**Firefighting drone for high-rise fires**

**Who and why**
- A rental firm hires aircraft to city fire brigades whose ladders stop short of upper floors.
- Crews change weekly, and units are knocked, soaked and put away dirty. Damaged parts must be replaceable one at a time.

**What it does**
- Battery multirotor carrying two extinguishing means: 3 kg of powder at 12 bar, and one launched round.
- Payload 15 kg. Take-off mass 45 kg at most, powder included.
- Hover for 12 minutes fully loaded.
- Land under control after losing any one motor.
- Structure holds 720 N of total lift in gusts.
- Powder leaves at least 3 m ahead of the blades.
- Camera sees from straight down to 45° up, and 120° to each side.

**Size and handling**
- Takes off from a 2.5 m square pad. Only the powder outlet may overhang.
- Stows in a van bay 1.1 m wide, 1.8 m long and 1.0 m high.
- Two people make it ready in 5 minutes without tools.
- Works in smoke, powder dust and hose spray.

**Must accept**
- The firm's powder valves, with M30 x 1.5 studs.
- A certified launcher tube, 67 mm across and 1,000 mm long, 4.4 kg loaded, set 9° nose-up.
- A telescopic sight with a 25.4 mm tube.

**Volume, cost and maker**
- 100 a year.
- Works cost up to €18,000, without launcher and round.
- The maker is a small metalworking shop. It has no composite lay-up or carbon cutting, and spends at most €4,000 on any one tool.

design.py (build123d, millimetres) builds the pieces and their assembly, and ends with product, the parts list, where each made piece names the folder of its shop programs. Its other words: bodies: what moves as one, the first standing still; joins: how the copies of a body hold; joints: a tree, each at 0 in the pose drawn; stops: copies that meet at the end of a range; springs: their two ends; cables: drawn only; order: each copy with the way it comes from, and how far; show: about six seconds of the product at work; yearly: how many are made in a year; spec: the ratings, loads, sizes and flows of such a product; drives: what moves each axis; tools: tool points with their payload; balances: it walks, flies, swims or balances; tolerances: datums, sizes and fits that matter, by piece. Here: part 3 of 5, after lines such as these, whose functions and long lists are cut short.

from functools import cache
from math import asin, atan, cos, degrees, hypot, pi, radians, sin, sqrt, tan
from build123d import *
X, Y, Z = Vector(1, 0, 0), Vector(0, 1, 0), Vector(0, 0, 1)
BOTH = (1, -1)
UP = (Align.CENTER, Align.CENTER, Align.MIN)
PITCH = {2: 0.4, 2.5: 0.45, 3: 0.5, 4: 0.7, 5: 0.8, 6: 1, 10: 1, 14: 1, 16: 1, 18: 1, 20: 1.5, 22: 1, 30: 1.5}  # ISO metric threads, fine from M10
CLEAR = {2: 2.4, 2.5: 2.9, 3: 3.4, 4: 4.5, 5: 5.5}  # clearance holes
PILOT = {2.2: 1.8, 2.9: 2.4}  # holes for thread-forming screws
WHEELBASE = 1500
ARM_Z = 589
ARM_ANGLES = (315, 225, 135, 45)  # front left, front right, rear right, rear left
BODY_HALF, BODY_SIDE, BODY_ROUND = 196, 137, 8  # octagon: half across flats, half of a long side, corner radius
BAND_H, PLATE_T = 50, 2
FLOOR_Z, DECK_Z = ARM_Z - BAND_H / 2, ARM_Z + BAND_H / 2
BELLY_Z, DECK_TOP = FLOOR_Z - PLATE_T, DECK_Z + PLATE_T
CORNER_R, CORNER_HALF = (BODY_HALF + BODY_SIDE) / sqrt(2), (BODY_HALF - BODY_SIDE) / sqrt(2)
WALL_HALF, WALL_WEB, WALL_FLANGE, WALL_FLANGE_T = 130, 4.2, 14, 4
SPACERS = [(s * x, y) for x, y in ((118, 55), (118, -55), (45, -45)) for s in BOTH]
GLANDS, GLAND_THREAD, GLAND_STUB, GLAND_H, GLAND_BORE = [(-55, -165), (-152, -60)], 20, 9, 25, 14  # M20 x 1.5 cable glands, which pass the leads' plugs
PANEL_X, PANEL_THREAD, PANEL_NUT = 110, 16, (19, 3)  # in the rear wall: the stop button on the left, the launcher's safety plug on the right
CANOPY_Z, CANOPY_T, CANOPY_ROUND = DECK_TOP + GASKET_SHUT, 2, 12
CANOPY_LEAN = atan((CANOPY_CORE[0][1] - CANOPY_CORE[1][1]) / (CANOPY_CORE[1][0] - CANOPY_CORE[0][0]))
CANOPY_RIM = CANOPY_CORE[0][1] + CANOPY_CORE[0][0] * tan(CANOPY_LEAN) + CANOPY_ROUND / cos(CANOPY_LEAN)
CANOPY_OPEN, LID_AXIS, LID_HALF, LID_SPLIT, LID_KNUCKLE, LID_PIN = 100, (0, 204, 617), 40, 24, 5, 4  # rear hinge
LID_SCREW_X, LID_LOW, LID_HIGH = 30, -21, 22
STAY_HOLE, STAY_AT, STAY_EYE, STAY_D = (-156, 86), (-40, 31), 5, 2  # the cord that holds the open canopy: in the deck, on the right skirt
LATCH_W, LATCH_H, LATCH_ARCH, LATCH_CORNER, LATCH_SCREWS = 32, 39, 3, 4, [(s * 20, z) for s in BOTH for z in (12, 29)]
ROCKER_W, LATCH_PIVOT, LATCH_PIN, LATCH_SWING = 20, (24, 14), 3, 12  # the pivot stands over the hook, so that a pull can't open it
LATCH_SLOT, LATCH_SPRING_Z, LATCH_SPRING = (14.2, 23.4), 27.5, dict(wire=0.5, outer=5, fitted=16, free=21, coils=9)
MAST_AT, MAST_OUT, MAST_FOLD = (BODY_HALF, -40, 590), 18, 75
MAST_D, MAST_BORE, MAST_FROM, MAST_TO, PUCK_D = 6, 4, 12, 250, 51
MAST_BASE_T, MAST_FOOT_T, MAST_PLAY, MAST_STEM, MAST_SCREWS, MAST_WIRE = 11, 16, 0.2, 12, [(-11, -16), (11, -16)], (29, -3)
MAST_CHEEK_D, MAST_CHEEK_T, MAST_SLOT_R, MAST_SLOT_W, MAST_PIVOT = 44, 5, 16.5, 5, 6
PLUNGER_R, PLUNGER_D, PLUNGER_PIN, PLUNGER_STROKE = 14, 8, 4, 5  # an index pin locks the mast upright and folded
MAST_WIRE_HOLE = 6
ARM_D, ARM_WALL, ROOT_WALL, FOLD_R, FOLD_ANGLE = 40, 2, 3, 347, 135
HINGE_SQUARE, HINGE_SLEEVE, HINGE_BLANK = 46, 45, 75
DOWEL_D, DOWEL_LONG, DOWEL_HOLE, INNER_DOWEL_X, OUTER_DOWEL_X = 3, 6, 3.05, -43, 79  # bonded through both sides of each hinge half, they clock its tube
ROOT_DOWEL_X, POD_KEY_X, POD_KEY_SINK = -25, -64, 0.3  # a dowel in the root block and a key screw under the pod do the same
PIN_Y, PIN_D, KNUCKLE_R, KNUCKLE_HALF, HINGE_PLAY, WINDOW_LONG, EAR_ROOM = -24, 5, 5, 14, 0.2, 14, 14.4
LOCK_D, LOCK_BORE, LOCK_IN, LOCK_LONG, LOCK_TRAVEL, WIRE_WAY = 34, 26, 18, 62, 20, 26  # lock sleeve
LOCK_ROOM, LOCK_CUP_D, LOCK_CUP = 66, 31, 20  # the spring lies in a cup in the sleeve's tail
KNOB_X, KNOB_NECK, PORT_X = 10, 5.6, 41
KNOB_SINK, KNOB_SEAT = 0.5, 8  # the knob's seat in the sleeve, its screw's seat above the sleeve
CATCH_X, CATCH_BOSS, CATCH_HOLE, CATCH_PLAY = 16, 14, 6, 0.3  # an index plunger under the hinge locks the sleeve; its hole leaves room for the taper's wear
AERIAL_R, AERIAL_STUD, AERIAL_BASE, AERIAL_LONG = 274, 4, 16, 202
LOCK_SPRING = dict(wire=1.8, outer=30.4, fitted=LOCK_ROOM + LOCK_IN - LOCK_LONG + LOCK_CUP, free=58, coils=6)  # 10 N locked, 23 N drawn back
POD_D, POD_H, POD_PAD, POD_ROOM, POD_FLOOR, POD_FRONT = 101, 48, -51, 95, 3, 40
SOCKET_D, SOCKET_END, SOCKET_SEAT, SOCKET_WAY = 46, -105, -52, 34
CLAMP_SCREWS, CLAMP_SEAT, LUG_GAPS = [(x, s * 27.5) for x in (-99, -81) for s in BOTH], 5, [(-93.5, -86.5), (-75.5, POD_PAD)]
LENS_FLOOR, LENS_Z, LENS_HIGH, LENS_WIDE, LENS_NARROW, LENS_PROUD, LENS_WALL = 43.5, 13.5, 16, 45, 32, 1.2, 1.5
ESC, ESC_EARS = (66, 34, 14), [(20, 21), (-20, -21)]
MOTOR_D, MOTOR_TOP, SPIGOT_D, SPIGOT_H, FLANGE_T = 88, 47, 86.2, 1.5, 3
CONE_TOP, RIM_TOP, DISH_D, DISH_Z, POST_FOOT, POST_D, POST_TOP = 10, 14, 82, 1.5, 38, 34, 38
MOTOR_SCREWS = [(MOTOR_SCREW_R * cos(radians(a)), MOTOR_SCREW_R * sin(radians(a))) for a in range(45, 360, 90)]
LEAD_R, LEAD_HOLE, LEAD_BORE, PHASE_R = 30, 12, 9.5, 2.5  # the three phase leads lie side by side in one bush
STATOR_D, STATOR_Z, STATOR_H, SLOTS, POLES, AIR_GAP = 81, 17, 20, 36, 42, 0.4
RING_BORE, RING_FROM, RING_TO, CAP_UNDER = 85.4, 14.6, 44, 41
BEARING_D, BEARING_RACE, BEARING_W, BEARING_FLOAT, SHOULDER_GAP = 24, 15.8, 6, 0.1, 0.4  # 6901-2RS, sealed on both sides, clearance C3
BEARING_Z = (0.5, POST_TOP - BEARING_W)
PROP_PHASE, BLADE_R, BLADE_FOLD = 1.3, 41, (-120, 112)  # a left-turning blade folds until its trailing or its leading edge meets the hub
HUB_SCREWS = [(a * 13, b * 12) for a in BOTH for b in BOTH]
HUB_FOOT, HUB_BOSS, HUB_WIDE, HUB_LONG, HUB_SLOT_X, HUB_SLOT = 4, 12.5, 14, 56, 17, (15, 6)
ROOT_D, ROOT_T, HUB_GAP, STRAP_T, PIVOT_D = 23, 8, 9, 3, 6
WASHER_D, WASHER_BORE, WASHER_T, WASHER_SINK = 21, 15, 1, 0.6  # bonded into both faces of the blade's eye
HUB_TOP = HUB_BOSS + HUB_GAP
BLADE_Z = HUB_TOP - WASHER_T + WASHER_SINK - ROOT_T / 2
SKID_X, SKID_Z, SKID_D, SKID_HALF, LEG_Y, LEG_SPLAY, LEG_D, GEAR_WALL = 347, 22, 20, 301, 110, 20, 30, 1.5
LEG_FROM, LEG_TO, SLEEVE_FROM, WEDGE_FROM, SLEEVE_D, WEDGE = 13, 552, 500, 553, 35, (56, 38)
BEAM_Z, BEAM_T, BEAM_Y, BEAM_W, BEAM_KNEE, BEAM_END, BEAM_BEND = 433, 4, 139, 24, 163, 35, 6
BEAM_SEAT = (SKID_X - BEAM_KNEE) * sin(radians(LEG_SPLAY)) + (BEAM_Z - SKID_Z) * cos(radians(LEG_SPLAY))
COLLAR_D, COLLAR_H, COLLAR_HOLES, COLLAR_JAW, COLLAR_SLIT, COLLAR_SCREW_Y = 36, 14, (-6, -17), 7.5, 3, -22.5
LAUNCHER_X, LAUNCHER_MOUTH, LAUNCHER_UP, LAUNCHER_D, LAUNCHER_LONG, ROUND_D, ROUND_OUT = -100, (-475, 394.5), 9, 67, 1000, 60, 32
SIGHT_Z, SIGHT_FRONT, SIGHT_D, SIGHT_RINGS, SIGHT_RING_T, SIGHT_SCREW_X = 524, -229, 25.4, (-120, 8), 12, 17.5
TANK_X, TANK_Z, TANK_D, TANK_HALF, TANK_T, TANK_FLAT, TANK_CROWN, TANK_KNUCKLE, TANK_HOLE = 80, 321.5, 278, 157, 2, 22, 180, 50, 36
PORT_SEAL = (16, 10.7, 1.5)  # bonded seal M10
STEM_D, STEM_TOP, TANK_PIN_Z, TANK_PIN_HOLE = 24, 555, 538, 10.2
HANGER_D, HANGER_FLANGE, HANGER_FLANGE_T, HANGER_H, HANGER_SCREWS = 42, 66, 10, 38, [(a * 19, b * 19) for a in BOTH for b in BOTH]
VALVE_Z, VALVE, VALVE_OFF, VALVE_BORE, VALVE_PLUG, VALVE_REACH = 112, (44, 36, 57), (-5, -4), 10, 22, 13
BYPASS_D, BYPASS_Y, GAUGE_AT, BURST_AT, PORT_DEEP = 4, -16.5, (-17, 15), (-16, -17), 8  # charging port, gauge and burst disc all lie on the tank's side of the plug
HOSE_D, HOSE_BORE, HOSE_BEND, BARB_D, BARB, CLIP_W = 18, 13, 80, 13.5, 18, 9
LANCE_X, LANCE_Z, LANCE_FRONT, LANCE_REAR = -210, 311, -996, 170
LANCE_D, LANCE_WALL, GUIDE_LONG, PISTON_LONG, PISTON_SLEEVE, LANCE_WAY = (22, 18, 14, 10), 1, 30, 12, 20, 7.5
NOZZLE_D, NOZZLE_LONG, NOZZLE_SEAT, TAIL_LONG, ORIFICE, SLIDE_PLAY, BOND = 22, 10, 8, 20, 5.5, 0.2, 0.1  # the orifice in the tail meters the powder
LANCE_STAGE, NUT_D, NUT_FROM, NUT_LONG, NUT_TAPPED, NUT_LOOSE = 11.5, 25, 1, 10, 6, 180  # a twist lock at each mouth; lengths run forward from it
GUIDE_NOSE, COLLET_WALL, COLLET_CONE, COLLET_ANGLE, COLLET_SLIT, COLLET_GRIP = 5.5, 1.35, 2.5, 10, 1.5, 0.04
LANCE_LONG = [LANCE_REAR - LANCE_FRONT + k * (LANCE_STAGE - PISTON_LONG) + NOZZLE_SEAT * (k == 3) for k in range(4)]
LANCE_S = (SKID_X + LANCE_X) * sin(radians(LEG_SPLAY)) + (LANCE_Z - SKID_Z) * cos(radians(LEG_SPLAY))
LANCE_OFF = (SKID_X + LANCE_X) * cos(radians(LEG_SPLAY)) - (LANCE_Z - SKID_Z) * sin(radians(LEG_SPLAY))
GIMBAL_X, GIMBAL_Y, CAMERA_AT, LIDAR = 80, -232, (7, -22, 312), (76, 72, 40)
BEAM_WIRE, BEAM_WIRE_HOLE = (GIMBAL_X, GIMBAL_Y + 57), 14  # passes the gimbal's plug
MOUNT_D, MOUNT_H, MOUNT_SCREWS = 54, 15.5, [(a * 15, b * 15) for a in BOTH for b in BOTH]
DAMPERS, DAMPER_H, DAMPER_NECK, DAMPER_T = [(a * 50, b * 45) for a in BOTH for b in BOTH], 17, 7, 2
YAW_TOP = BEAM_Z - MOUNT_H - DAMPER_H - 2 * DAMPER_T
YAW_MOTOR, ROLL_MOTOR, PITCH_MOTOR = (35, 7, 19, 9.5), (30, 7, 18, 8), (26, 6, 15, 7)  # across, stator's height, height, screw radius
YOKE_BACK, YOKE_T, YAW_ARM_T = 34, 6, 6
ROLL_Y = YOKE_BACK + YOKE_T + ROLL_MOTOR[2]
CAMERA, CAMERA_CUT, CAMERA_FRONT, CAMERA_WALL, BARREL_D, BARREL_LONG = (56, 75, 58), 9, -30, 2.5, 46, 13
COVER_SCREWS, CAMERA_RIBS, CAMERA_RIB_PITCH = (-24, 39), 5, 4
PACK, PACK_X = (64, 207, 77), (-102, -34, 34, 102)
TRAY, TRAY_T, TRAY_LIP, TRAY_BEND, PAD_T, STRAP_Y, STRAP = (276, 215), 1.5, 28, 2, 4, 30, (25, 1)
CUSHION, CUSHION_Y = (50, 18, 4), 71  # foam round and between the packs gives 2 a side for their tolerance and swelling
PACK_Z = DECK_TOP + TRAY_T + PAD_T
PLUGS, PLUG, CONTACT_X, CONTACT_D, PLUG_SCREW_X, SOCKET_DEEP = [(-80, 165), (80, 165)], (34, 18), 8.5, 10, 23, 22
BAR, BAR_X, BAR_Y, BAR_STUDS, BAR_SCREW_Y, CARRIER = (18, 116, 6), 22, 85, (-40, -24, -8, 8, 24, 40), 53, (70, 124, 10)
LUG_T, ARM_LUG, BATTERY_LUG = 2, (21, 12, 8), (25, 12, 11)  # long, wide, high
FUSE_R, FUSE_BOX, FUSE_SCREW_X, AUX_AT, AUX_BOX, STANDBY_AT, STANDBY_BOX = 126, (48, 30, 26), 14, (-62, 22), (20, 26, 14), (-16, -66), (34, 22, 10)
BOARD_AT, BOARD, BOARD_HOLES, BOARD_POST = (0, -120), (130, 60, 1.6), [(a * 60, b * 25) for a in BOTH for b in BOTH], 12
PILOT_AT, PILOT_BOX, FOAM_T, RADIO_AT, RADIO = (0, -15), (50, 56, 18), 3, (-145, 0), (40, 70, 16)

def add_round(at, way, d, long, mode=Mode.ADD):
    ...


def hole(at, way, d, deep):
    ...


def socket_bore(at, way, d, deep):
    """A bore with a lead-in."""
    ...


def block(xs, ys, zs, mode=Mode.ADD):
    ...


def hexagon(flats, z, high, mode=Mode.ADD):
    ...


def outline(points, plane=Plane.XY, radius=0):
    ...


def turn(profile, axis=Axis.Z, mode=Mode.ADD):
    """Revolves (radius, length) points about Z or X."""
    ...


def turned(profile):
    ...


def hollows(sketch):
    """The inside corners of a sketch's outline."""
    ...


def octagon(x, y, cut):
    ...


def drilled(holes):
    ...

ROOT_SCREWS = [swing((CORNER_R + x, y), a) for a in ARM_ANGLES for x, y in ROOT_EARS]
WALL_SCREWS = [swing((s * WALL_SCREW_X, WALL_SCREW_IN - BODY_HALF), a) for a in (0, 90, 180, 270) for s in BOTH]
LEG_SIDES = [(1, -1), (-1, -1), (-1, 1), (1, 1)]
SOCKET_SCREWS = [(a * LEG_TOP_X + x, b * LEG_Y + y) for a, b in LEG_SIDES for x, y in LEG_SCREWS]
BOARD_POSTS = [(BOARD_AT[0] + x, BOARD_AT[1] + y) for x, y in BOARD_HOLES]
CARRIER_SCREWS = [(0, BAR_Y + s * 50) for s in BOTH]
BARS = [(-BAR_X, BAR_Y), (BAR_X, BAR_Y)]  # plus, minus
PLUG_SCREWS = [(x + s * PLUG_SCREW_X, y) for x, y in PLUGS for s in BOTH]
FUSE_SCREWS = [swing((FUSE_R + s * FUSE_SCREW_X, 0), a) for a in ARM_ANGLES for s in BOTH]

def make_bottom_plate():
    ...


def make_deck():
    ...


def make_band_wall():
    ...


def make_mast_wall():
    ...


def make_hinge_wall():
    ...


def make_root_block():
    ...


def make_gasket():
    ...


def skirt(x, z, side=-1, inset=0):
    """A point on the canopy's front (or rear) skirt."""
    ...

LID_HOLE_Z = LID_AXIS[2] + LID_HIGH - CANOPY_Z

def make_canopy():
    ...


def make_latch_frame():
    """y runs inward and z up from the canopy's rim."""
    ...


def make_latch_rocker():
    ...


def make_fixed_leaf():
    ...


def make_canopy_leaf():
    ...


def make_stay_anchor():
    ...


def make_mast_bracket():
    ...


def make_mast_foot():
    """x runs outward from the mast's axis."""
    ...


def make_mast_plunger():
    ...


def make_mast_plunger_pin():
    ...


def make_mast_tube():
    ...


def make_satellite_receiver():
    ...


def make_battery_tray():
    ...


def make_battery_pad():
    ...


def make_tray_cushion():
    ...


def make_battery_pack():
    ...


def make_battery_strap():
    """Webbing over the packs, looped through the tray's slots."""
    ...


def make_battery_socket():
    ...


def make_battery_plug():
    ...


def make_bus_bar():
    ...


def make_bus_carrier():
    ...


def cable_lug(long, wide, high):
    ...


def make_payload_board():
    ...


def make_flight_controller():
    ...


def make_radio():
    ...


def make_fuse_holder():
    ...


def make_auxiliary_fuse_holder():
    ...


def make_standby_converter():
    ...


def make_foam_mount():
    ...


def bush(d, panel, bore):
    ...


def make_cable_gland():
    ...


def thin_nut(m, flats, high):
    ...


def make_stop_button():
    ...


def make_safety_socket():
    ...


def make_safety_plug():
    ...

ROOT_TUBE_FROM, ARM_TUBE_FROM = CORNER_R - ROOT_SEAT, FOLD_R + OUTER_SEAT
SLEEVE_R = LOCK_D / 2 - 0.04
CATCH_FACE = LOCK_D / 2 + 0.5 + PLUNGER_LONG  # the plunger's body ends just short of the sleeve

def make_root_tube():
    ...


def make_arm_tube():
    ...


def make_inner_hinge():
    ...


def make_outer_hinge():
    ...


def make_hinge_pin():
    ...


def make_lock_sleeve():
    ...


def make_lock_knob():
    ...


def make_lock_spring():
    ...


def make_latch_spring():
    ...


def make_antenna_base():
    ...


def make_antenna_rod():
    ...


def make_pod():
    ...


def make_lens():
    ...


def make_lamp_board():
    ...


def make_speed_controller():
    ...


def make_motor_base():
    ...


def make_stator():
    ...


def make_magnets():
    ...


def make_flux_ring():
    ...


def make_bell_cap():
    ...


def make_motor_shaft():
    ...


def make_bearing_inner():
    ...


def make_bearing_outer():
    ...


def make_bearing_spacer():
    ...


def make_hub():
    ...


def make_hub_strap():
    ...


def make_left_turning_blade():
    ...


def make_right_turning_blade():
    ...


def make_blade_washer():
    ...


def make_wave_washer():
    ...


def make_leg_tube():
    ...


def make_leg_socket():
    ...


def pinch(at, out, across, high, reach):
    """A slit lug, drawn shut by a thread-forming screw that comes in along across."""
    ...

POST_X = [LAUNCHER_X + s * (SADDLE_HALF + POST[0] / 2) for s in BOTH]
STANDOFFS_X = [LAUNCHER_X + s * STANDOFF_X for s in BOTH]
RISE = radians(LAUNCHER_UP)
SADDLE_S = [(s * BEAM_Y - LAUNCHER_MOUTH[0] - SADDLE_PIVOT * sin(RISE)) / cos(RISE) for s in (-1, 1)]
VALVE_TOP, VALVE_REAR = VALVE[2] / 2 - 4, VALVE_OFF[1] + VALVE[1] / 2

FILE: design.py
@cache
def make_charging_port():
    return turned([(0, 10), (5, 10), (5, 0), (12, 0), (12, -25), (10, -32), (6, -36), (0, -37)])


PORT_STUD = PORT_DEEP + PORT_SEAL[2] - 1


@cache
def make_pressure_gauge():
    with BuildPart() as gauge:
        turn([(0, -PORT_STUD), (5, -PORT_STUD), (5, 0), (7, 0), (7, 6.5), (11.5, 6.5), (11.5, 15), (10.5, 16), (10, 15.5), (0, 15.5)])
        hexagon(14.5, 0, 5)
    return gauge.part


@cache
def make_burst_disc():
    with BuildPart() as plug:
        hexagon(15, 0, 7)
        add_round((0, 0, 0), -Z, 10, PORT_STUD)
        hole((0, 0, -PORT_STUD), Z, 4, PORT_STUD + 1)
        hole((0, 0, 1.3), Z, 5, 7)  # the foil lies between the two bores
    return plug.part


HOSE_START = Vector(TANK_X, VALVE_REAR + 2, VALVE_Z)
HOSE_END = Vector(LANCE_X, LANCE_REAR + 8, LANCE_Z)
HOSE_BACK = HOSE_END.Y + HOSE_BEND + 32
HOSE_WAY = [Vector(TANK_X, HOSE_BACK, VALVE_Z), Vector(-130, HOSE_BACK, 190), Vector(LANCE_X, HOSE_BACK, LANCE_Z)]  # its corners


@cache
def make_hose():
    with BuildPart() as hose:
        with BuildLine():
            FilletPolyline(HOSE_START, *HOSE_WAY, HOSE_END, radius=HOSE_BEND)
        with BuildSketch(Plane(HOSE_START, z_dir=Y)):
            Circle(HOSE_D / 2)
            Circle(HOSE_BORE / 2, mode=Mode.SUBTRACT)
        sweep()
    return hose.part


@cache
def make_hose_clip():
    r = HOSE_D / 2 - 0.3  # as tightened
    with BuildPart() as clip:
        Cylinder(r + 0.7, CLIP_W)
        block((r, r + 3), (-7, 7), (-5.5, 5.5))
        add_round((r + 5, -8, 0), Y, 9, 16)
        with BuildSketch(Plane((r + 5, 8, 0), z_dir=Y)):
            RegularPolygon(3.5, 6, major_radius=False)
        extrude(amount=6)
        Cylinder(r, 2 * CLIP_W, mode=Mode.SUBTRACT)
    return clip.part


def lance_tube(k):
    """Section k, from its rear end, where a lead-in takes the next piston's ring."""
    with BuildPart() as piece:
        Cylinder(LANCE_D[k] / 2, LANCE_LONG[k], align=UP)
        socket_bore((0, 0, 0), Z, LANCE_D[k] - 2 * LANCE_WALL, LANCE_LONG[k])
    return piece.part


def guide_line(k):
    """The bush in the mouth of section k - 1, on which section k slides; its nose is threaded for the nut."""
    outer, inner, nose = LANCE_D[k - 1] / 2 - LANCE_WALL - BOND / 2, (LANCE_D[k] + SLIDE_PLAY) / 2, LANCE_D[k - 1] / 2
    return [(inner, -GUIDE_LONG), (outer - 0.3, -GUIDE_LONG), (outer, 0.3 - GUIDE_LONG), (outer, 0), (nose, 0), (nose, GUIDE_NOSE - 0.5), (nose - 0.5, GUIDE_NOSE), (inner, GUIDE_NOSE)]


NUT_TO = NUT_FROM + NUT_LONG


def collet_cone(k):
    """Its wide and its narrow end."""
    r = LANCE_D[k] / 2 + COLLET_WALL
    return [(r, NUT_TO - COLLET_CONE), (r - COLLET_CONE * tan(radians(COLLET_ANGLE)), NUT_TO)]


def collet(k):
    """A slit ring between the guide's nose and the nut's cone; the pressure draws it tighter."""
    bore = (LANCE_D[k] - COLLET_GRIP) / 2
    with BuildPart() as ring:
        turn([(bore, GUIDE_NOSE), (collet_cone(k)[0][0], GUIDE_NOSE), *collet_cone(k), (bore, NUT_TO)])
        block((0, NUT_D), (-COLLET_SLIT / 2, COLLET_SLIT / 2), (0, NUT_TO), Mode.SUBTRACT)
    return ring.part


def nut_line(k):
    r, m, core, tapped_to = NUT_D / 2, LANCE_D[k - 1] / 2, (LANCE_D[k - 1] - PITCH[LANCE_D[k - 1]]) / 2, NUT_FROM + NUT_TAPPED
    narrow = collet_cone(k)[1]
    wide = (core, NUT_TO - (core - narrow[0]) / tan(radians(COLLET_ANGLE)))
    return [(m, NUT_FROM), (r - 0.4, NUT_FROM), (r, NUT_FROM + 0.4), (r, NUT_TO - 0.4), (r - 0.4, NUT_TO), narrow, wide, (core, tapped_to), (m, tapped_to)]


def piston_ring_bore(k):
    return LANCE_D[k - 1] - 2 * LANCE_WALL - 2.5


def piston_line(k):
    """The piston on the rear of section k, with its O-ring groove."""
    outer, seat, top = LANCE_D[k - 1] / 2 - LANCE_WALL - SLIDE_PLAY / 2, (LANCE_D[k] + BOND) / 2, PISTON_LONG + PISTON_SLEEVE
    groove = piston_ring_bore(k) / 2
    return [(seat, top), (outer - 0.3, top), (outer, top - 0.3), (outer, 7), (groove, 7), (groove, 5), (outer, 5), (outer, 0), (LANCE_WAY / 2, 0), (LANCE_WAY / 2, PISTON_LONG), (seat, PISTON_LONG)]


make_lance_tube_a, make_lance_tube_b, make_lance_tube_c, make_lance_tube_d = (cache(lambda k=k: lance_tube(k)) for k in range(4))


@cache
def make_large_guide():
    return turned(guide_line(1))


@cache
def make_middle_guide():
    return turned(guide_line(2))


@cache
def make_small_guide():
    return turned(guide_line(3))


@cache
def make_large_piston():
    return turned(piston_line(1))


@cache
def make_middle_piston():
    return turned(piston_line(2))


@cache
def make_small_piston():
    return turned(piston_line(3))


@cache
def make_large_collet():
    return collet(1)


@cache
def make_middle_collet():
    return collet(2)


@cache
def make_small_collet():
    return collet(3)


@cache
def make_large_lance_nut():
    return turned(nut_line(1))


@cache
def make_middle_lance_nut():
    return turned(nut_line(2))


@cache
def make_small_lance_nut():
    return turned(nut_line(3))


NOZZLE_WAY, NOZZLE_R, NOZZLE_BORE = LANCE_D[3] / 2 - LANCE_WALL, NOZZLE_D / 2, (LANCE_D[3] + BOND) / 2
NOZZLE = [(NOZZLE_WAY, NOZZLE_LONG), (NOZZLE_R - 1, NOZZLE_LONG), (NOZZLE_R, NOZZLE_LONG - 1), (NOZZLE_R, 1), (NOZZLE_BORE, 1), (NOZZLE_BORE, NOZZLE_SEAT), (NOZZLE_WAY, NOZZLE_SEAT)]
BARB_R, TAIL_SEAT = BARB_D / 2, (LANCE_D[0] + BOND) / 2
BARB_GROOVES, BARB_DEEP = [(-21, -19), (-17, -15), (-13, -11)], 0.5  # the clip squeezes the hose into them
LANCE_TAIL = [(TAIL_SEAT, TAIL_LONG), (13, TAIL_LONG), (13, -8), (BARB_R, -8), (BARB_R, -6 - BARB), (BARB_R - 1, -8 - BARB), (4.5, -8 - BARB), (4.5, -6), (ORIFICE / 2, -5), (ORIFICE / 2, 0), (TAIL_SEAT, 0)]


@cache
def make_nozzle():
    return turned(NOZZLE)


@cache
def make_lance_tail():
    with BuildPart() as tail:
        turn(LANCE_TAIL)
        for low, high in BARB_GROOVES:
            turn([(BARB_R - BARB_DEEP, low), (BARB_R, low), (BARB_R, high), (BARB_R - BARB_DEEP, high)], mode=Mode.SUBTRACT)
    return tail.part


LANCE_SCREWS = [(Vector(-LEG_D / 2 - 6.5, 0, 0), -X), (Vector(LANCE_OFF + LANCE_D[0] / 2 + 6.5, 0, 0), X)]


@cache
def make_lance_clamp():
    with BuildPart() as clamp:
        Cylinder(COLLAR_D / 2, 24)
        add_round((LANCE_OFF, -12, 0), Y, LANCE_D[0] + 7, 24)
        block((0, LANCE_OFF), (-12, 12), (-10, 10))
        pinch(*LANCE_SCREWS[0], Y, 12, 7)
        pinch(*LANCE_SCREWS[1], -Z, 12, 7)
        Cylinder(LEG_D / 2 + 0.05, 40, mode=Mode.SUBTRACT)
        hole((LANCE_OFF, -20, 0), Y, LANCE_D[0] + 0.1, 40)
    return clamp.part


# ---------------------------------------------------------------- lidar and gimbal
LIDAR_EYES, LIDAR_SCREWS = [(-18, 26), (19, 8)], [(37, 11), (37, 29)]  # x and diameter; y and z of its rear cover's screws


@cache
def make_lidar():
    with BuildPart() as lidar:
        with Locations((0, 5, 0)):
            Box(*LIDAR, align=UP)
        fillet(lidar.edges().filter_by(Axis.Y), 3)
        chamfer(lidar.edges().group_by(Axis.Y)[0], 1)
        for s in BOTH:
            for y, z in LIDAR_SCREWS:
                add_round((s * LIDAR[0] / 2, y, z), s * X, 4, 0.8)
                hole((s * (LIDAR[0] / 2 + 0.8), y, z), -s * X, 1.5, 1)
        for x, d in LIDAR_EYES:
            hole((x, 5 - LIDAR[1] / 2, LIDAR[2] / 2), Y, d, 5)
        for at in MOUNT_SCREWS:
            hole((*at, 0), Z, 3, 10)
    return lidar.part


@cache
def make_lidar_lens():
    return turned([(0, 4), (7, 3.4), (LIDAR_EYES[0][1] / 2, 2), (LIDAR_EYES[0][1] / 2, 0), (0, 0)])


@cache
def make_gimbal_mount():
    with BuildPart() as mount:
        Cylinder(MOUNT_D / 2, MOUNT_H, align=UP)
        with BuildSketch(Plane.YZ):  # release tab
            Polygon((-25, MOUNT_H), (-33, MOUNT_H), (-40, -24), (-37, -24), (-31, 6), (-25, 6), align=None)
        extrude(amount=7, both=True)
        block((-1.5, 1.5), (-45, -30), (-20, -10), Mode.SUBTRACT)
        block((-11.5, 11.5), (-19, 19), (2, MOUNT_H), Mode.SUBTRACT)
        block((-3, 3), (0, MOUNT_D), (3, MOUNT_H), Mode.SUBTRACT)
        hole((0, 0, 0), Z, 6, 3)
        for at in MOUNT_SCREWS:
            hole((*at, 0), Z, CLEAR[3], MOUNT_H)
    return mount.part


@cache
def make_gimbal_controller():
    with BuildPart() as case:
        Box(22, 34, 9, align=UP)
    return case.part


def damper_plate(holes):
    with BuildPart() as plate:
        with BuildSketch() as plan:
            Circle(MOUNT_D / 2 + 1)
            for x, y in DAMPERS:
                SlotCenterPoint((x / 2, y / 2), (x, y), 16)
            fillet(hollows(plan.sketch_local), 5)
            for x, y in DAMPERS:
                SlotCenterPoint((x * 0.62, y * 0.62), (x * 0.78, y * 0.78), 8, mode=Mode.SUBTRACT)
            drilled([(*at, DAMPER_NECK) for at in DAMPERS] + [(0, 0, 6)] + holes)
        extrude(amount=DAMPER_T)
    return plate.part


@cache
def make_upper_damper_plate():
    return damper_plate([(*at, CLEAR[3]) for at in MOUNT_SCREWS])


@cache
def make_lower_damper_plate():
    return damper_plate([(s * YAW_MOTOR[3], 0, CLEAR[2.5]) for s in BOTH])


@cache
def make_damper():
    half, neck = DAMPER_H / 2, DAMPER_NECK / 2
    side = [(7, 3), (5, half - 2), (6, half), (neck, half), (neck, half + DAMPER_T), (5, half + DAMPER_T), (4, half + DAMPER_T + 2), (2, half + DAMPER_T + 2)]
    return turned(side + [(r, -z) for r, z in side[::-1]])


def gimbal_stator(size):
    """Stands on z = 0; its hub carries the rotor's bearings."""
    d, base, high, screw = size
    with BuildPart() as stator:
        Cylinder(d / 2, base, align=UP)
        Cylinder(4, high - 3, align=UP)
        for s in BOTH:
            hole((s * screw, 0, 0), Z, 2.5, 5)
    return stator.part


def gimbal_rotor(size):
    d, base, high, screw = size
    with BuildPart() as rotor:
        add_round((0, 0, base + 0.4), Z, d, high - base - 0.4)
        Cylinder(4.03, high - 2.9, align=UP, mode=Mode.SUBTRACT)
        for s in BOTH:
            hole((s * screw, 0, high), -Z, 2.5, 5)
    return rotor.part


ROLL_DROP = YAW_TOP - YAW_MOTOR[2] - CAMERA_AT[2]


@cache
def make_yaw_arm():
    back = ROLL_Y + YAW_ARM_T
    with BuildPart() as arm:
        with BuildSketch(Plane.YZ) as side:
            Polygon((0, 0), (back, 0), (back, -ROLL_DROP), (ROLL_Y, -ROLL_DROP), (ROLL_Y, -YAW_ARM_T), (0, -YAW_ARM_T), align=None)
            fillet([v for v in side.vertices() if abs(v.X - back) + abs(v.Y) < 0.01], 20)
            fillet(hollows(side.sketch_local), 14)
        extrude(amount=12, both=True)
        add_round((0, 0, 0), -Z, YAW_MOTOR[0], YAW_ARM_T)
        add_round((0, ROLL_Y, -ROLL_DROP), Y, ROLL_MOTOR[0] + 1, YAW_ARM_T)
        hole((0, 0, 0), -Z, 7, YAW_ARM_T)
        for s in BOTH:
            hole((s * YAW_MOTOR[3], 0, 0), -Z, CLEAR[2.5], YAW_ARM_T)
            hole((s * YAW_MOTOR[3], 0, -4), -Z, 5.2, YAW_ARM_T)  # counterbore
            hole((s * ROLL_MOTOR[3], ROLL_Y, -ROLL_DROP), Y, CLEAR[2.5], YAW_ARM_T)
            hole((s * ROLL_MOTOR[3], ROLL_Y + 4, -ROLL_DROP), Y, 5.2, YAW_ARM_T)
    return arm.part


YOKE_RIGHT, YOKE_LEFT = CAMERA_AT[0] - CAMERA[0] / 2 - PITCH_MOTOR[2], CAMERA_AT[0] + CAMERA[0] / 2 + 0.4


@cache
def make_roll_yoke():
    y = CAMERA_AT[1]
    with BuildPart() as yoke:
        with BuildSketch() as plan:
            for grow, mode in ((YOKE_T, Mode.ADD), (0, Mode.SUBTRACT)):
                side = min(grow, 5.3)
                add(outline([(YOKE_RIGHT - side, -60), (YOKE_LEFT + side, -60), (YOKE_LEFT + side, YOKE_BACK + grow), (YOKE_RIGHT - side, YOKE_BACK + grow)], radius=3 + 2 * grow), mode=mode)
            with Locations((0, y)):
                Rectangle(200, 100, align=(Align.CENTER, Align.MAX), mode=Mode.SUBTRACT)
        extrude(amount=10, both=True)
        add_round((0, YOKE_BACK, 0), Y, ROLL_MOTOR[0], YOKE_T)
        add_round((YOKE_RIGHT, y, 0), -X, PITCH_MOTOR[0], 16)
        add_round((YOKE_LEFT, y, 0), X, 22, 5.3)
        hole((YOKE_LEFT, y, 0), X, 4.2, 6)
        with Locations(Plane((YOKE_LEFT + 5.3, y, 0), z_dir=X)):  # a rim round the pivot's head
            Cylinder(8, 2, align=UP)
            Cylinder(5.5, 2, align=UP, mode=Mode.SUBTRACT)
        for s in BOTH:
            hole((s * ROLL_MOTOR[3], YOKE_BACK, 0), Y, CLEAR[2.5], YOKE_T)
            hole((s * ROLL_MOTOR[3], YOKE_BACK, 0), Y, 5.2, 2)
            hole((YOKE_RIGHT, y + s * PITCH_MOTOR[3], 0), -X, CLEAR[2.5], 16)
            hole((YOKE_RIGHT - 4, y + s * PITCH_MOTOR[3], 0), -X, 5.2, 16)
    return yoke.part


CAMERA_REAR, HATCH = CAMERA_FRONT + CAMERA[1], 18  # half height of the side opening
ZOOM = (36, 50, 32)


@cache
def make_camera_shell():
    w, h, t = CAMERA[0] / 2, CAMERA[2] / 2, CAMERA_WALL
    with BuildPart() as shell:
        extrude(outline(octagon(w, h, CAMERA_CUT), Plane.XZ.offset(-CAMERA_REAR), 2), amount=CAMERA[1])
        chamfer(shell.edges().group_by(Axis.Y)[-1] + shell.edges().group_by(Axis.Y)[0], 1.5)
        add_round((0, CAMERA_FRONT, 0), -Y, BARREL_D + 4, 4)
        add_round((0, CAMERA_FRONT, 0), -Y, BARREL_D, BARREL_LONG)
        block((-11, 11), (CAMERA_FRONT + 6, CAMERA_REAR - 12), (h - 0.8, h), Mode.SUBTRACT)  # top panel
        with Locations((0, (CAMERA_FRONT + CAMERA_REAR) / 2 - 3, h - 0.8)), GridLocations(CAMERA_RIB_PITCH, 1, CAMERA_RIBS, 1):
            Box(CAMERA_RIB_PITCH / 2, CAMERA[1] - 30, 0.8, align=UP)
        for s in BOTH:  # a shallow channel along each upper corner
            with Locations(Plane((s * (w - CAMERA_CUT / 2), (CAMERA_FRONT + CAMERA_REAR) / 2, h - CAMERA_CUT / 2), x_dir=Y, z_dir=(s, 0, 1))):
                Box(CAMERA[1] - 12, 6, 1.6, mode=Mode.SUBTRACT)
        extrude(outline(octagon(w - t, h - t, CAMERA_CUT - 1.4), Plane.XZ.offset(t - CAMERA_REAR)), amount=CAMERA[1] - 2 * t, mode=Mode.SUBTRACT)
        block((0, w), (CAMERA_FRONT + t, CAMERA_REAR - t), (-HATCH, HATCH), Mode.SUBTRACT)
        for y, wall_y in zip(COVER_SCREWS, (CAMERA_FRONT + 1, CAMERA_REAR - 1)):
            block((w - 12, w - 4), (y - 3 * (1 if y > 0 else -1), wall_y), (-4, 4))
            hole((w, y, 0), -X, PILOT[2.2], 12)
        for y in (-12, 22):  # the zoom block's bed
            block((-18, 14), (y - 2, y + 2), (1 - h, -ZOOM[2] / 2))
        hole((0, CAMERA_FRONT + t, 0), -Y, 26, BARREL_LONG)
        with Locations(Plane((0, CAMERA_FRONT - BARREL_LONG, 0), z_dir=Y)):
            Cone(20.5, 17, 4, align=UP, mode=Mode.SUBTRACT)
        hole((0, CAMERA_FRONT - BARREL_LONG, 0), Y, 32.3, 7)
        hole((-w, 0, 0), X, 5, t)
        for s in BOTH:
            hole((-w, s * PITCH_MOTOR[3], 0), X, CLEAR[2.5], t)
    return shell.part


@cache
def make_camera_cover():
    w, t = CAMERA[0] / 2, CAMERA_WALL
    with BuildPart() as cover:
        block((w - 4, w), (CAMERA_FRONT + t + 0.2, CAMERA_REAR - t - 0.2), (0.2 - HATCH, HATCH - 0.2))
        add_round((w, 0, 0), -X, 10, 9)
        hole((w, 0, 0), -X, 4, 9)
        for y in COVER_SCREWS:
            hole((w, y, 0), -X, 2.5, 4)
            hole((w, y, 0), -X, 4.6, 2)
    return cover.part


@cache
def make_zoom_block():
    with BuildPart() as zoom:
        block((-ZOOM[0] / 2 - 3, ZOOM[0] / 2 - 3), (-22, ZOOM[1] - 22), (-ZOOM[2] / 2, ZOOM[2] / 2))
        add_round((0, -22, 0), -Y, 26, 4.5)
    return zoom.part


@cache
def make_camera_glass():
    return turned([(0, 4.5), (8, 4), (16, 2.5), (16, 0), (0, 0)])


# ---------------------------------------------------------------- standard parts
def screw(m, long, head_d, head_h, key, domed=False):
    with BuildPart() as piece:
        top = [(head_d / 2, 0.2 * head_h), (0.42 * head_d, 0.6 * head_h), (0.28 * head_d, head_h)] if domed else [(head_d / 2, 0.9 * head_h), (head_d / 2 - 0.1 * head_h, head_h)]
        turn([(0, -long), (0.38 * m, -long), (m / 2, 0.12 * m - long), (m / 2, 0), (head_d / 2, 0), *top, (0, head_h)])
        with BuildSketch(Plane.XY.offset(head_h)):
            RegularPolygon(key / 2, 6, major_radius=False)
        extrude(amount=-0.55 * head_h, mode=Mode.SUBTRACT)
    return piece.part


@cache
def cap_screw(m, long):  # ISO 4762
    return screw(m, long, {2.5: 4.5, 3: 5.5, 4: 7}[m], m, {2.5: 2, 3: 2.5, 4: 3}[m])


@cache
def button_screw(m, long):  # ISO 7380
    return screw(m, long, 1.9 * m, 0.55 * m, {2.5: 1.5, 3: 2, 4: 2.5, 5: 3}[m], True)


@cache
def tapping_screw(d, long):
    return turned([(0, -long), (0.1 * d, -long), (d / 2, 0.8 * d - long), (d / 2, 0), (0.95 * d, 0), (0.95 * d, 0.48 * d), (0.6 * d, 0.83 * d), (0, 0.83 * d)])


@cache
def shoulder_screw(d, long, m, thread, head_d, head_h):  # ISO 7379; the shoulder ends on z = 0
    with BuildPart() as piece:
        turn([(0, -thread), (0.4 * m, -thread), (m / 2, 0.1 * m - thread), (m / 2, 0), (d / 2 - 0.015, 0), (d / 2 - 0.015, long), (head_d / 2, long), (head_d / 2, long + head_h - 0.4), (head_d / 2 - 0.4, long + head_h), (0, long + head_h)])
        with BuildSketch(Plane.XY.offset(long + head_h)):
            RegularPolygon(d / 4, 6, major_radius=False)
        extrude(amount=-head_h / 2, mode=Mode.SUBTRACT)
    return piece.part


@cache
def set_screw(m, long):  # ISO 4026
    with BuildPart() as piece:
        turn([(0, -long), (0.38 * m, -long), (m / 2, 0.12 * m - long), (m / 2, 0), (0, 0)])
        hexagon(m / 2, -0.4 * long, 0.4 * long, Mode.SUBTRACT)
    return piece.part


@cache
def thumb_screw(m, long):  # DIN 464
    with BuildPart() as piece:
        turn([(0, -long), (0.38 * m, -long), (m / 2, 0.12 * m - long), (m / 2, 0), (m, 0), (m, 1.5 * m), (2 * m, 1.5 * m), (2 * m, 2.25 * m), (1.9 * m, 2.375 * m), (0, 2.375 * m)])
        with Locations((0, 0, 2 * m)), PolarLocations(2 * m, 24):
            Box(0.8, 0.8, m, rotation=(0, 0, 45), mode=Mode.SUBTRACT)
    return piece.part


@cache
def standoff(m, long, flats):
    with BuildPart() as piece:
        with BuildSketch():
            RegularPolygon(flats / 2, 6, major_radius=False)
            Circle(m / 2, mode=Mode.SUBTRACT)
        extrude(amount=long)
    return piece.part


@cache
def dowel(d, long):  # ISO 2338
    return turned([(0, 0), (0.4 * d, 0), (d / 2, 0.1 * d), (d / 2, long - 0.1 * d), (0.4 * d, long), (0, long)])


@cache
def insert(m, long):
    return turned([(m / 2, 0), (m / 2 + 0.5, 0), (m / 2 + 0.5, -long), (m / 2, -long)])


@cache
def e_clip(groove, d):  # DIN 6799
    with BuildPart() as clip:
        with BuildSketch():
            Circle(d / 2)
            Circle(groove / 2, mode=Mode.SUBTRACT)
            Rectangle(d, 0.85 * groove, align=(Align.MIN, Align.CENTER), mode=Mode.SUBTRACT)
        extrude(amount=0.7)
    return clip.part


# ---------------------------------------------------------------- places
def facing(at, way, x_dir=None):
    """A place whose z points along way."""
    return Plane(at, x_dir=x_dir, z_dir=way).location


FLIP, ALONG_X = Rot(180, 0, 0), Rot(0, 90, 0)
ARMS = [Pos(0, 0, ARM_Z) * Rot(0, 0, a) for a in ARM_ANGLES]
FOLDS = [arm * Pos(FOLD_R, 0, 0) for arm in ARMS]
CATCHES = [fold * facing((CATCH_X, 0, -CATCH_FACE), -Z) for fold in FOLDS]
AERIALS = [arm * Pos(AERIAL_R, 0, -ARM_D / 2) for arm in ARMS[2:]]
PODS = [arm * Pos(WHEELBASE / 2, 0, 0) for arm in ARMS]
POD_SIDES = [pod * side for pod in PODS for side in (Location(), FLIP)]  # upper, lower of each arm
MOTORS = [side * Pos(0, 0, POD_H / 2) for side in POD_SIDES]
LEFT_TURNING = [(k // 2 + k) % 2 == 1 for k in range(8)]  # seen from above
ROTORS = [motor * Rot(0, 0, 90 + PROP_PHASE * (-1) ** (k // 2 + k)) for k, motor in enumerate(MOTORS)]
HUBS = [rotor * Pos(0, 0, MOTOR_TOP) for rotor in ROTORS]
PIVOTS = [hub * Rot(0, 0, a) * Pos(BLADE_R, 0, 0) for hub in HUBS for a in (0, 180)]
BLADES = [pivot * Pos(0, 0, BLADE_Z) * (FLIP if k // 2 % 2 else Location()) for k, pivot in enumerate(PIVOTS)]
DOWELS = [fold * facing((x, s * HINGE_SLEEVE / 2, 0), -s * Y) for x in (INNER_DOWEL_X, OUTER_DOWEL_X) for fold in FOLDS for s in BOTH] + [arm * Pos(CORNER_R + ROOT_DOWEL_X, 0, ARM_D / 2 - ROOT_WALL) for arm in ARMS]

LENSES = [side * facing((LENS_FLOOR, 0, LENS_Z), X, Y) for side in POD_SIDES]
WALLS = [Rot(0, 0, a) * Pos(0, -BODY_HALF, ARM_Z) for a in (0, 270, 90, 180)]  # front, right, left, rear
CANOPY, LATCH, LID, MAST = Pos(0, 0, CANOPY_Z), Pos(0, -CANOPY_RIM, CANOPY_Z), Pos(*LID_AXIS), Pos(*MAST_AT)
PLUNGER = MAST * facing((MAST_BASE_T + MAST_FOOT_T - MAST_PLAY, 0, -PLUNGER_R), X)
STOP, SAFETY = (facing((x, BODY_HALF, ARM_Z), Y, X) for x in (PANEL_X, -PANEL_X))
FUSES = [Pos(0, 0, FLOOR_Z) * Rot(0, 0, a) * Pos(FUSE_R, 0, 0) for a in ARM_ANGLES]
UPRIGHTS = [Pos(a * SKID_X, b * LEG_Y, SKID_Z) * Rot(0, -a * LEG_SPLAY, 0) for a, b in LEG_SIDES]
LEGS = [leg * Rot(0, 0, 90 - 90 * a) for leg, (a, b) in zip(UPRIGHTS, LEG_SIDES)]  # x points outward
COLLARS = [leg * Pos(0, 0, BEAM_SEAT - COLLAR_H / 2) * (FLIP if a * b > 0 else Location()) for leg, (a, b) in zip(LEGS, LEG_SIDES)]
LANCE_CLAMPS = [leg * Pos(0, 0, LANCE_S) for leg in UPRIGHTS[1:3]]
LAUNCHER = facing((LAUNCHER_X, *LAUNCHER_MOUTH), (0, cos(RISE), -sin(RISE)), -X)
SADDLES = [LAUNCHER * Pos(0, 0, s) for s in SADDLE_S]
SIGHT = facing((LAUNCHER_X, SIGHT_FRONT, SIGHT_Z), Y, X)
RINGS = [facing((LAUNCHER_X, y, SIGHT_Z), Y, -X) for y in SIGHT_RINGS]
STANDOFFS = [(x, s * BEAM_Y) for s in (-1, 1) for x in STANDOFFS_X]
POSTS = [(x, s * BEAM_Y) for s in (-1, 1) for x in POST_X]
TANK, VALVE_AT, TANK_PIN_AT = Pos(TANK_X, 0, TANK_Z), Pos(TANK_X, 0, VALVE_Z), facing((TANK_X + HANGER_D / 2, 0, TANK_PIN_Z), X, -Y)
VALVE_PORTS = [VALVE_AT * facing((0, 0, -VALVE[2] / 2), -Z), *[VALVE_AT * facing((x, VALVE_REAR, z), Y, X) for x, z in (GAUGE_AT, BURST_AT)]]
LANCE = facing((LANCE_X, LANCE_REAR, LANCE_Z), -Y, Z)
MOUTHS = [LANCE * Pos(0, 0, LANCE_LONG[0] + k * LANCE_STAGE) for k in range(4)]
GIMBAL = Pos(GIMBAL_X, GIMBAL_Y, 0)
YAW = GIMBAL * Pos(0, 0, YAW_TOP) * FLIP
YOKE = GIMBAL * Pos(0, 0, CAMERA_AT[2])
ROLL = YOKE * facing((0, ROLL_Y, 0), -Y, X)
TILT = YOKE * facing((YOKE_RIGHT, CAMERA_AT[1], 0), X, Y)
EYE = GIMBAL * Pos(*CAMERA_AT)
CUSHION_Z = DECK_TOP + TRAY_LIP - CUSHION[1] / 2
CUSHIONS = [*[facing((x, s * TRAY[1] / 2, CUSHION_Z), -s * Y, X) for s in BOTH for x in PACK_X], *[facing((a * TRAY[0] / 2, b * CUSHION_Y, CUSHION_Z), -a * X, Y) for a in BOTH for b in BOTH],
            *[facing((x + PACK[0] / 2, s * CUSHION_Y, PACK_Z + CUSHION[1] / 2), X, Y) for x in PACK_X[:-1] for s in BOTH]]
BAR_TOP = FLOOR_Z + CARRIER[2] + BAR[2]
LUGS = [[Pos(x, y + stud, BAR_TOP) * Rot(0, 0, 90 - 90 * a) for stud, a in zip(BAR_STUDS, (1, -1, -1, 1, -1, 1))] for x, y in BARS]  # toward the four arms and the two battery sockets
ARM_LUGS, BATTERY_LUGS = LUGS[0][:4] + LUGS[1][:4], LUGS[0][4:] + LUGS[1][4:]
STAY = CANOPY * Rot(0, 0, -90) * facing(skirt(-STAY_AT[0], STAY_AT[1], -1, CANOPY_T / cos(CANOPY_LEAN)), (0, cos(CANOPY_LEAN), -sin(CANOPY_LEAN)), X)
HOSE_CLIPS = [facing(end + Y * BARB / 2, Y, side) for end, side in ((HOSE_START, X), (HOSE_END, -Z))]

if __name__ == "__main__":
    assembly = Compound(children=[
        Pos(0, 0, BELLY_Z) * make_bottom_plate(),  # Bottom plate-1
        Pos(0, 0, DECK_Z) * make_deck(),  # Deck-1
        *[place * make_band_wall() for place in WALLS[:2]],  # Band wall
        WALLS[2] * make_mast_wall(),  # Mast wall-1
        WALLS[3] * make_hinge_wall(),  # Hinge wall-1
        *[arm * Pos(CORNER_R, 0, 0) * make_root_block() for arm in ARMS],  # Root block
        *[facing((*at, z), way) * button_screw(4, 10) for z, way in ((BELLY_Z, -Z), (DECK_TOP, Z)) for at in ROOT_SCREWS],  # Root screw
        *[facing((*at, z), way) * button_screw(3, 6) for z, way in ((BELLY_Z, -Z), (DECK_TOP, Z)) for at in WALL_SCREWS],  # Wall screw
        *[Pos(*at, FLOOR_Z) * standoff(4, BAND_H, 7) for at in SPACERS],  # Spacer
        *[facing((*at, z), way) * button_screw(4, 10) for z, way in ((BELLY_Z, -Z), (DECK_TOP + TRAY_T, Z)) for at in SPACERS],  # Spacer screw
        *[Pos(*at, BELLY_Z) * FLIP * make_cable_gland() for at in GLANDS],  # Cable gland
        *[Pos(*at, FLOOR_Z) * thin_nut(GLAND_THREAD, 26, 6) for at in GLANDS],  # Gland nut
        STOP * make_stop_button(),  # Stop button-1
        SAFETY * make_safety_socket(),  # Safety socket-1
        *[place * Pos(0, 0, -WALL_WEB) * FLIP * thin_nut(PANEL_THREAD, *PANEL_NUT) for place in (STOP, SAFETY)],  # Panel nut
        SAFETY * make_safety_plug(),  # Safety plug-1
        MAST * facing((-WALL_WEB, *MAST_WIRE), -X) * bush(MAST_WIRE_HOLE, WALL_WEB, 3),  # Mast bush-1
        Pos(*BEAM_WIRE, BEAM_Z + BEAM_T) * bush(BEAM_WIRE_HOLE, BEAM_T, 9),  # Beam bush-1
        *[motor * Pos(LEAD_R, 0, DISH_Z) * bush(LEAD_HOLE, DISH_Z + SPIGOT_H, LEAD_BORE) for motor in MOTORS],  # Motor bush
        Pos(0, 0, DECK_TOP) * make_gasket(),  # Gasket-1
        CANOPY * make_canopy(),  # Canopy-1
        STAY * make_stay_anchor(),  # Stay anchor-1
        LATCH * make_latch_frame(),  # Latch frame-1
        LATCH * make_latch_rocker(),  # Latch rocker-1
        LATCH * facing((-15, *LATCH_PIVOT), X) * dowel(LATCH_PIN, 30),  # Latch pin-1
        LATCH * facing((0, 22, LATCH_SPRING_Z), -Y) * make_latch_spring(),  # Latch spring-1
        *[CANOPY * facing(skirt(x, z, -1, -0.14), -Y) * tapping_screw(2.2, 6.5) for x, z in LATCH_SCREWS],  # Latch screw
        LID * make_fixed_leaf(),  # Fixed leaf-1
        LID * make_canopy_leaf(),  # Canopy leaf-1
        LID * facing((-LID_HALF, 0, 0), X) * dowel(LID_PIN, 2 * LID_HALF),  # Canopy pin-1
        *[LID * facing((s * LID_SCREW_X, -2, LID_LOW), Y) * button_screw(3, 10) for s in BOTH],  # Fixed leaf screw
        *[CANOPY * facing(skirt(s * LID_SCREW_X, LID_HOLE_Z, 1, CANOPY_T + 0.19), -Y) * tapping_screw(2.9, 9.5) for s in BOTH],  # Canopy leaf screw
        MAST * make_mast_bracket(),  # Mast bracket-1
        *[MAST * facing((4, y, z), X) * button_screw(3, 8) for y, z in MAST_SCREWS],  # Mast bracket screw
        MAST * facing((MAST_BASE_T, 0, 0), X) * insert(5, MAST_BASE_T - 1),  # Mast insert-1
        MAST * Pos(MAST_OUT, 0, 0) * make_mast_foot(),  # Mast foot-1
        MAST * facing((MAST_BASE_T, 0, 0), X) * shoulder_screw(MAST_PIVOT, MAST_FOOT_T, 5, 9.5, 10, 4.5),  # Mast pivot-1
        PLUNGER * make_mast_plunger(),  # Mast plunger-1
        PLUNGER * make_mast_plunger_pin(),  # Mast plunger pin-1
        MAST * Pos(MAST_OUT, 0, MAST_FROM) * make_mast_tube(),  # Mast tube-1
        MAST * Pos(MAST_OUT, 0, MAST_TO) * make_satellite_receiver(),  # Satellite receiver-1
        Pos(0, 0, DECK_TOP) * make_battery_tray(),  # Battery tray-1
        Pos(0, 0, DECK_TOP + TRAY_T) * make_battery_pad(),  # Battery pad-1
        *[place * make_tray_cushion() for place in CUSHIONS],  # Tray cushion
        *[Pos(x, 0, PACK_Z) * make_battery_pack() for x in PACK_X],  # Battery pack
        *[Pos(0, s * STRAP_Y, DECK_TOP) * make_battery_strap() for s in BOTH],  # Battery strap
        *[Pos(*at, DECK_TOP) * make_battery_socket() for at in PLUGS],  # Battery socket
        *[Pos(*at, DECK_TOP + 8) * make_battery_plug() for at in PLUGS],  # Battery plug
        *[facing((*at, DECK_Z), -Z) * button_screw(3, 8) for at in PLUG_SCREWS],  # Socket screw
        Pos(0, BAR_Y, FLOOR_Z) * make_bus_carrier(),  # Bus carrier-1
        *[facing((*at, BELLY_Z), -Z) * tapping_screw(2.9, 9.5) for at in CARRIER_SCREWS],  # Carrier screw
        *[Pos(*at, BAR_TOP - BAR[2]) * make_bus_bar() for at in BARS],  # Bus bar
        *[Pos(x, y + s * BAR_SCREW_Y, BAR_TOP) * tapping_screw(2.9, 13) for x, y in BARS for s in BOTH],  # Bar screw
        *[lug * cable_lug(*ARM_LUG) for lug in ARM_LUGS],  # Cable lug
        *[lug * cable_lug(*BATTERY_LUG) for lug in BATTERY_LUGS],  # Battery lug
        *[lug * Pos(0, 0, LUG_T) * button_screw(5, 8) for lug in ARM_LUGS + BATTERY_LUGS],  # Lug screw
        *[place * make_fuse_holder() for place in FUSES],  # Fuse holder
        *[facing((*at, BELLY_Z), -Z) * button_screw(3, 6) for at in FUSE_SCREWS],  # Fuse holder screw
        Pos(*AUX_AT, FLOOR_Z) * make_auxiliary_fuse_holder(),  # Auxiliary fuse holder-1
        Pos(*STANDBY_AT, FLOOR_Z) * make_standby_converter(),  # Standby converter-1
        *[Pos(*at, FLOOR_Z) * standoff(3, BOARD_POST, 5.5) for at in BOARD_POSTS],  # Board post
        Pos(*BOARD_AT, FLOOR_Z + BOARD_POST) * make_payload_board(),  # Payload board-1
        *[facing((*at, z), way) * button_screw(3, 6) for z, way in ((BELLY_Z, -Z), (FLOOR_Z + BOARD_POST + BOARD[2], Z)) for at in BOARD_POSTS],  # Board screw
        *[Pos(*at, FLOOR_Z) * make_foam_mount() for at in (PILOT_AT, RADIO_AT)],  # Foam mount
        Pos(*PILOT_AT, FLOOR_Z + FOAM_T) * make_flight_controller(),  # Flight controller-1
        Pos(*RADIO_AT, FLOOR_Z + FOAM_T) * make_radio(),  # Radio-1
        *[arm * Pos(ROOT_TUBE_FROM, 0, 0) * ALONG_X * make_root_tube() for arm in ARMS],  # Root tube
        *[fold * make_inner_hinge() for fold in FOLDS],  # Inner hinge
        *[fold * make_outer_hinge() for fold in FOLDS],  # Outer hinge
        *[place * dowel(DOWEL_D, DOWEL_LONG) for place in DOWELS],  # Tube dowel
        *[fold * Pos(0, PIN_Y, HINGE_SQUARE / 2) * make_hinge_pin() for fold in FOLDS],  # Hinge pin
        *[fold * Pos(0, PIN_Y, -HINGE_SQUARE / 2 - 0.85) * Rot(0, 0, 90) * e_clip(4, 9) for fold in FOLDS],  # Pin clip
        *[fold * Pos(-LOCK_IN, 0, 0) * ALONG_X * make_lock_sleeve() for fold in FOLDS],  # Lock sleeve
        *[fold * Pos(KNOB_X, 0, SLEEVE_R) * make_lock_knob() for fold in FOLDS],  # Lock knob
        *[fold * Pos(KNOB_X, 0, SLEEVE_R + KNOB_SEAT) * cap_screw(3, 12) for fold in FOLDS],  # Knob screw
        *[fold * Pos(LOCK_ROOM - LOCK_SPRING["fitted"], 0, 0) * ALONG_X * make_lock_spring() for fold in FOLDS],  # Lock spring
        *[fold * Pos(PORT_X, 0, HINGE_SQUARE / 2) * button_screw(5, 5) for fold in FOLDS],  # Port screw
        *[place * make_mast_plunger() for place in CATCHES],  # Catch plunger
        *[place * make_mast_plunger_pin() for place in CATCHES],  # Catch pin
        *[place * make_antenna_base() for place in AERIALS],  # Antenna base
        *[place * make_antenna_rod() for place in AERIALS],  # Antenna rod
        *[arm * Pos(ARM_TUBE_FROM, 0, 0) * ALONG_X * make_arm_tube() for arm in ARMS],  # Arm tube
        *[pod * make_pod() for pod in PODS],  # Pod
        *[pod * Pos(*at, CLAMP_SEAT) * cap_screw(3, 12) for pod in PODS for at in CLAMP_SCREWS],  # Pod screw
        *[pod * facing((POD_KEY_X, 0, POD_KEY_SINK - SOCKET_D / 2), -Z) * button_screw(3, 6) for pod in PODS],  # Pod key screw
        *[lens * make_lamp_board() for lens in LENSES],  # Lamp board
        *[lens * make_lens() for lens in LENSES[:4]],  # Green lens
        *[lens * make_lens() for lens in LENSES[4:]],  # Red lens
        *[side * Pos(0, 0, POD_FLOOR / 2) * make_speed_controller() for side in POD_SIDES],  # Speed controller
        *[side * Pos(*at, POD_FLOOR / 2 + 2) * cap_screw(3, 5) for side in POD_SIDES for at in ESC_EARS],  # Controller screw
        *[motor * make_motor_base() for motor in MOTORS],  # Motor base
        *[motor * Pos(*at, FLANGE_T) * cap_screw(3, 10) for motor in MOTORS for at in MOTOR_SCREWS],  # Motor screw
        *[motor * Pos(0, 0, STATOR_Z) * make_stator() for motor in MOTORS],  # Stator
        *[motor * Pos(0, 0, z) * make_bearing_outer() for motor in MOTORS for z in BEARING_Z],  # Bearing outer ring
        *[motor * Pos(0, 0, z) * make_bearing_inner() for motor in MOTORS for z in BEARING_Z],  # Bearing inner ring
        *[motor * Pos(0, 0, BEARING_Z[0] + BEARING_W) * make_bearing_spacer() for motor in MOTORS],  # Bearing spacer
        *[rotor * make_motor_shaft() for rotor in ROTORS],  # Motor shaft
        *[rotor * make_bell_cap() for rotor in ROTORS],  # Bell cap
        *[rotor * Pos(0, 0, RING_FROM) * make_flux_ring() for rotor in ROTORS],  # Flux ring
        *[rotor * Pos(0, 0, STATOR_Z) * make_magnets() for rotor in ROTORS],  # Magnets
        *[hub * make_hub() for hub in HUBS],  # Hub
        *[hub * Pos(*at, HUB_FOOT) * cap_screw(3, 10) for hub in HUBS for at in HUB_SCREWS],  # Hub screw
        *[hub * Pos(0, 0, HUB_TOP) * make_hub_strap() for hub in HUBS],  # Hub strap
        *[hub * Pos(0, 0, HUB_TOP + STRAP_T) * button_screw(4, 30) for hub in HUBS],  # Centre screw
        *[pivot * Pos(0, 0, HUB_BOSS) * shoulder_screw(PIVOT_D, 12, 5, 9.5, 10, 4.5) for pivot in PIVOTS],  # Blade bolt
        *[pivot * Pos(0, 0, BLADE_Z + s * (ROOT_T / 2 - WASHER_SINK + WASHER_T / 2) - WASHER_T / 2) * make_blade_washer() for pivot in PIVOTS for s in BOTH],  # Blade washer
        *[pivot * Pos(0, 0, HUB_BOSS) * make_wave_washer() for pivot in PIVOTS],  # Wave washer
        *[place * make_left_turning_blade() for k, place in enumerate(BLADES) if LEFT_TURNING[k // 2]],  # Left-turning blade
        *[place * make_right_turning_blade() for k, place in enumerate(BLADES) if not LEFT_TURNING[k // 2]],  # Right-turning blade
        *[leg * Pos(0, 0, SLEEVE_FROM) * make_leg_socket() for leg in LEGS],  # Leg socket
        *[Pos(*at, FLOOR_Z) * button_screw(4, 10) for at in SOCKET_SCREWS],  # Leg socket screw
        *[leg * Pos(0, 0, LEG_FROM) * make_leg_tube() for leg in LEGS],  # Leg tube
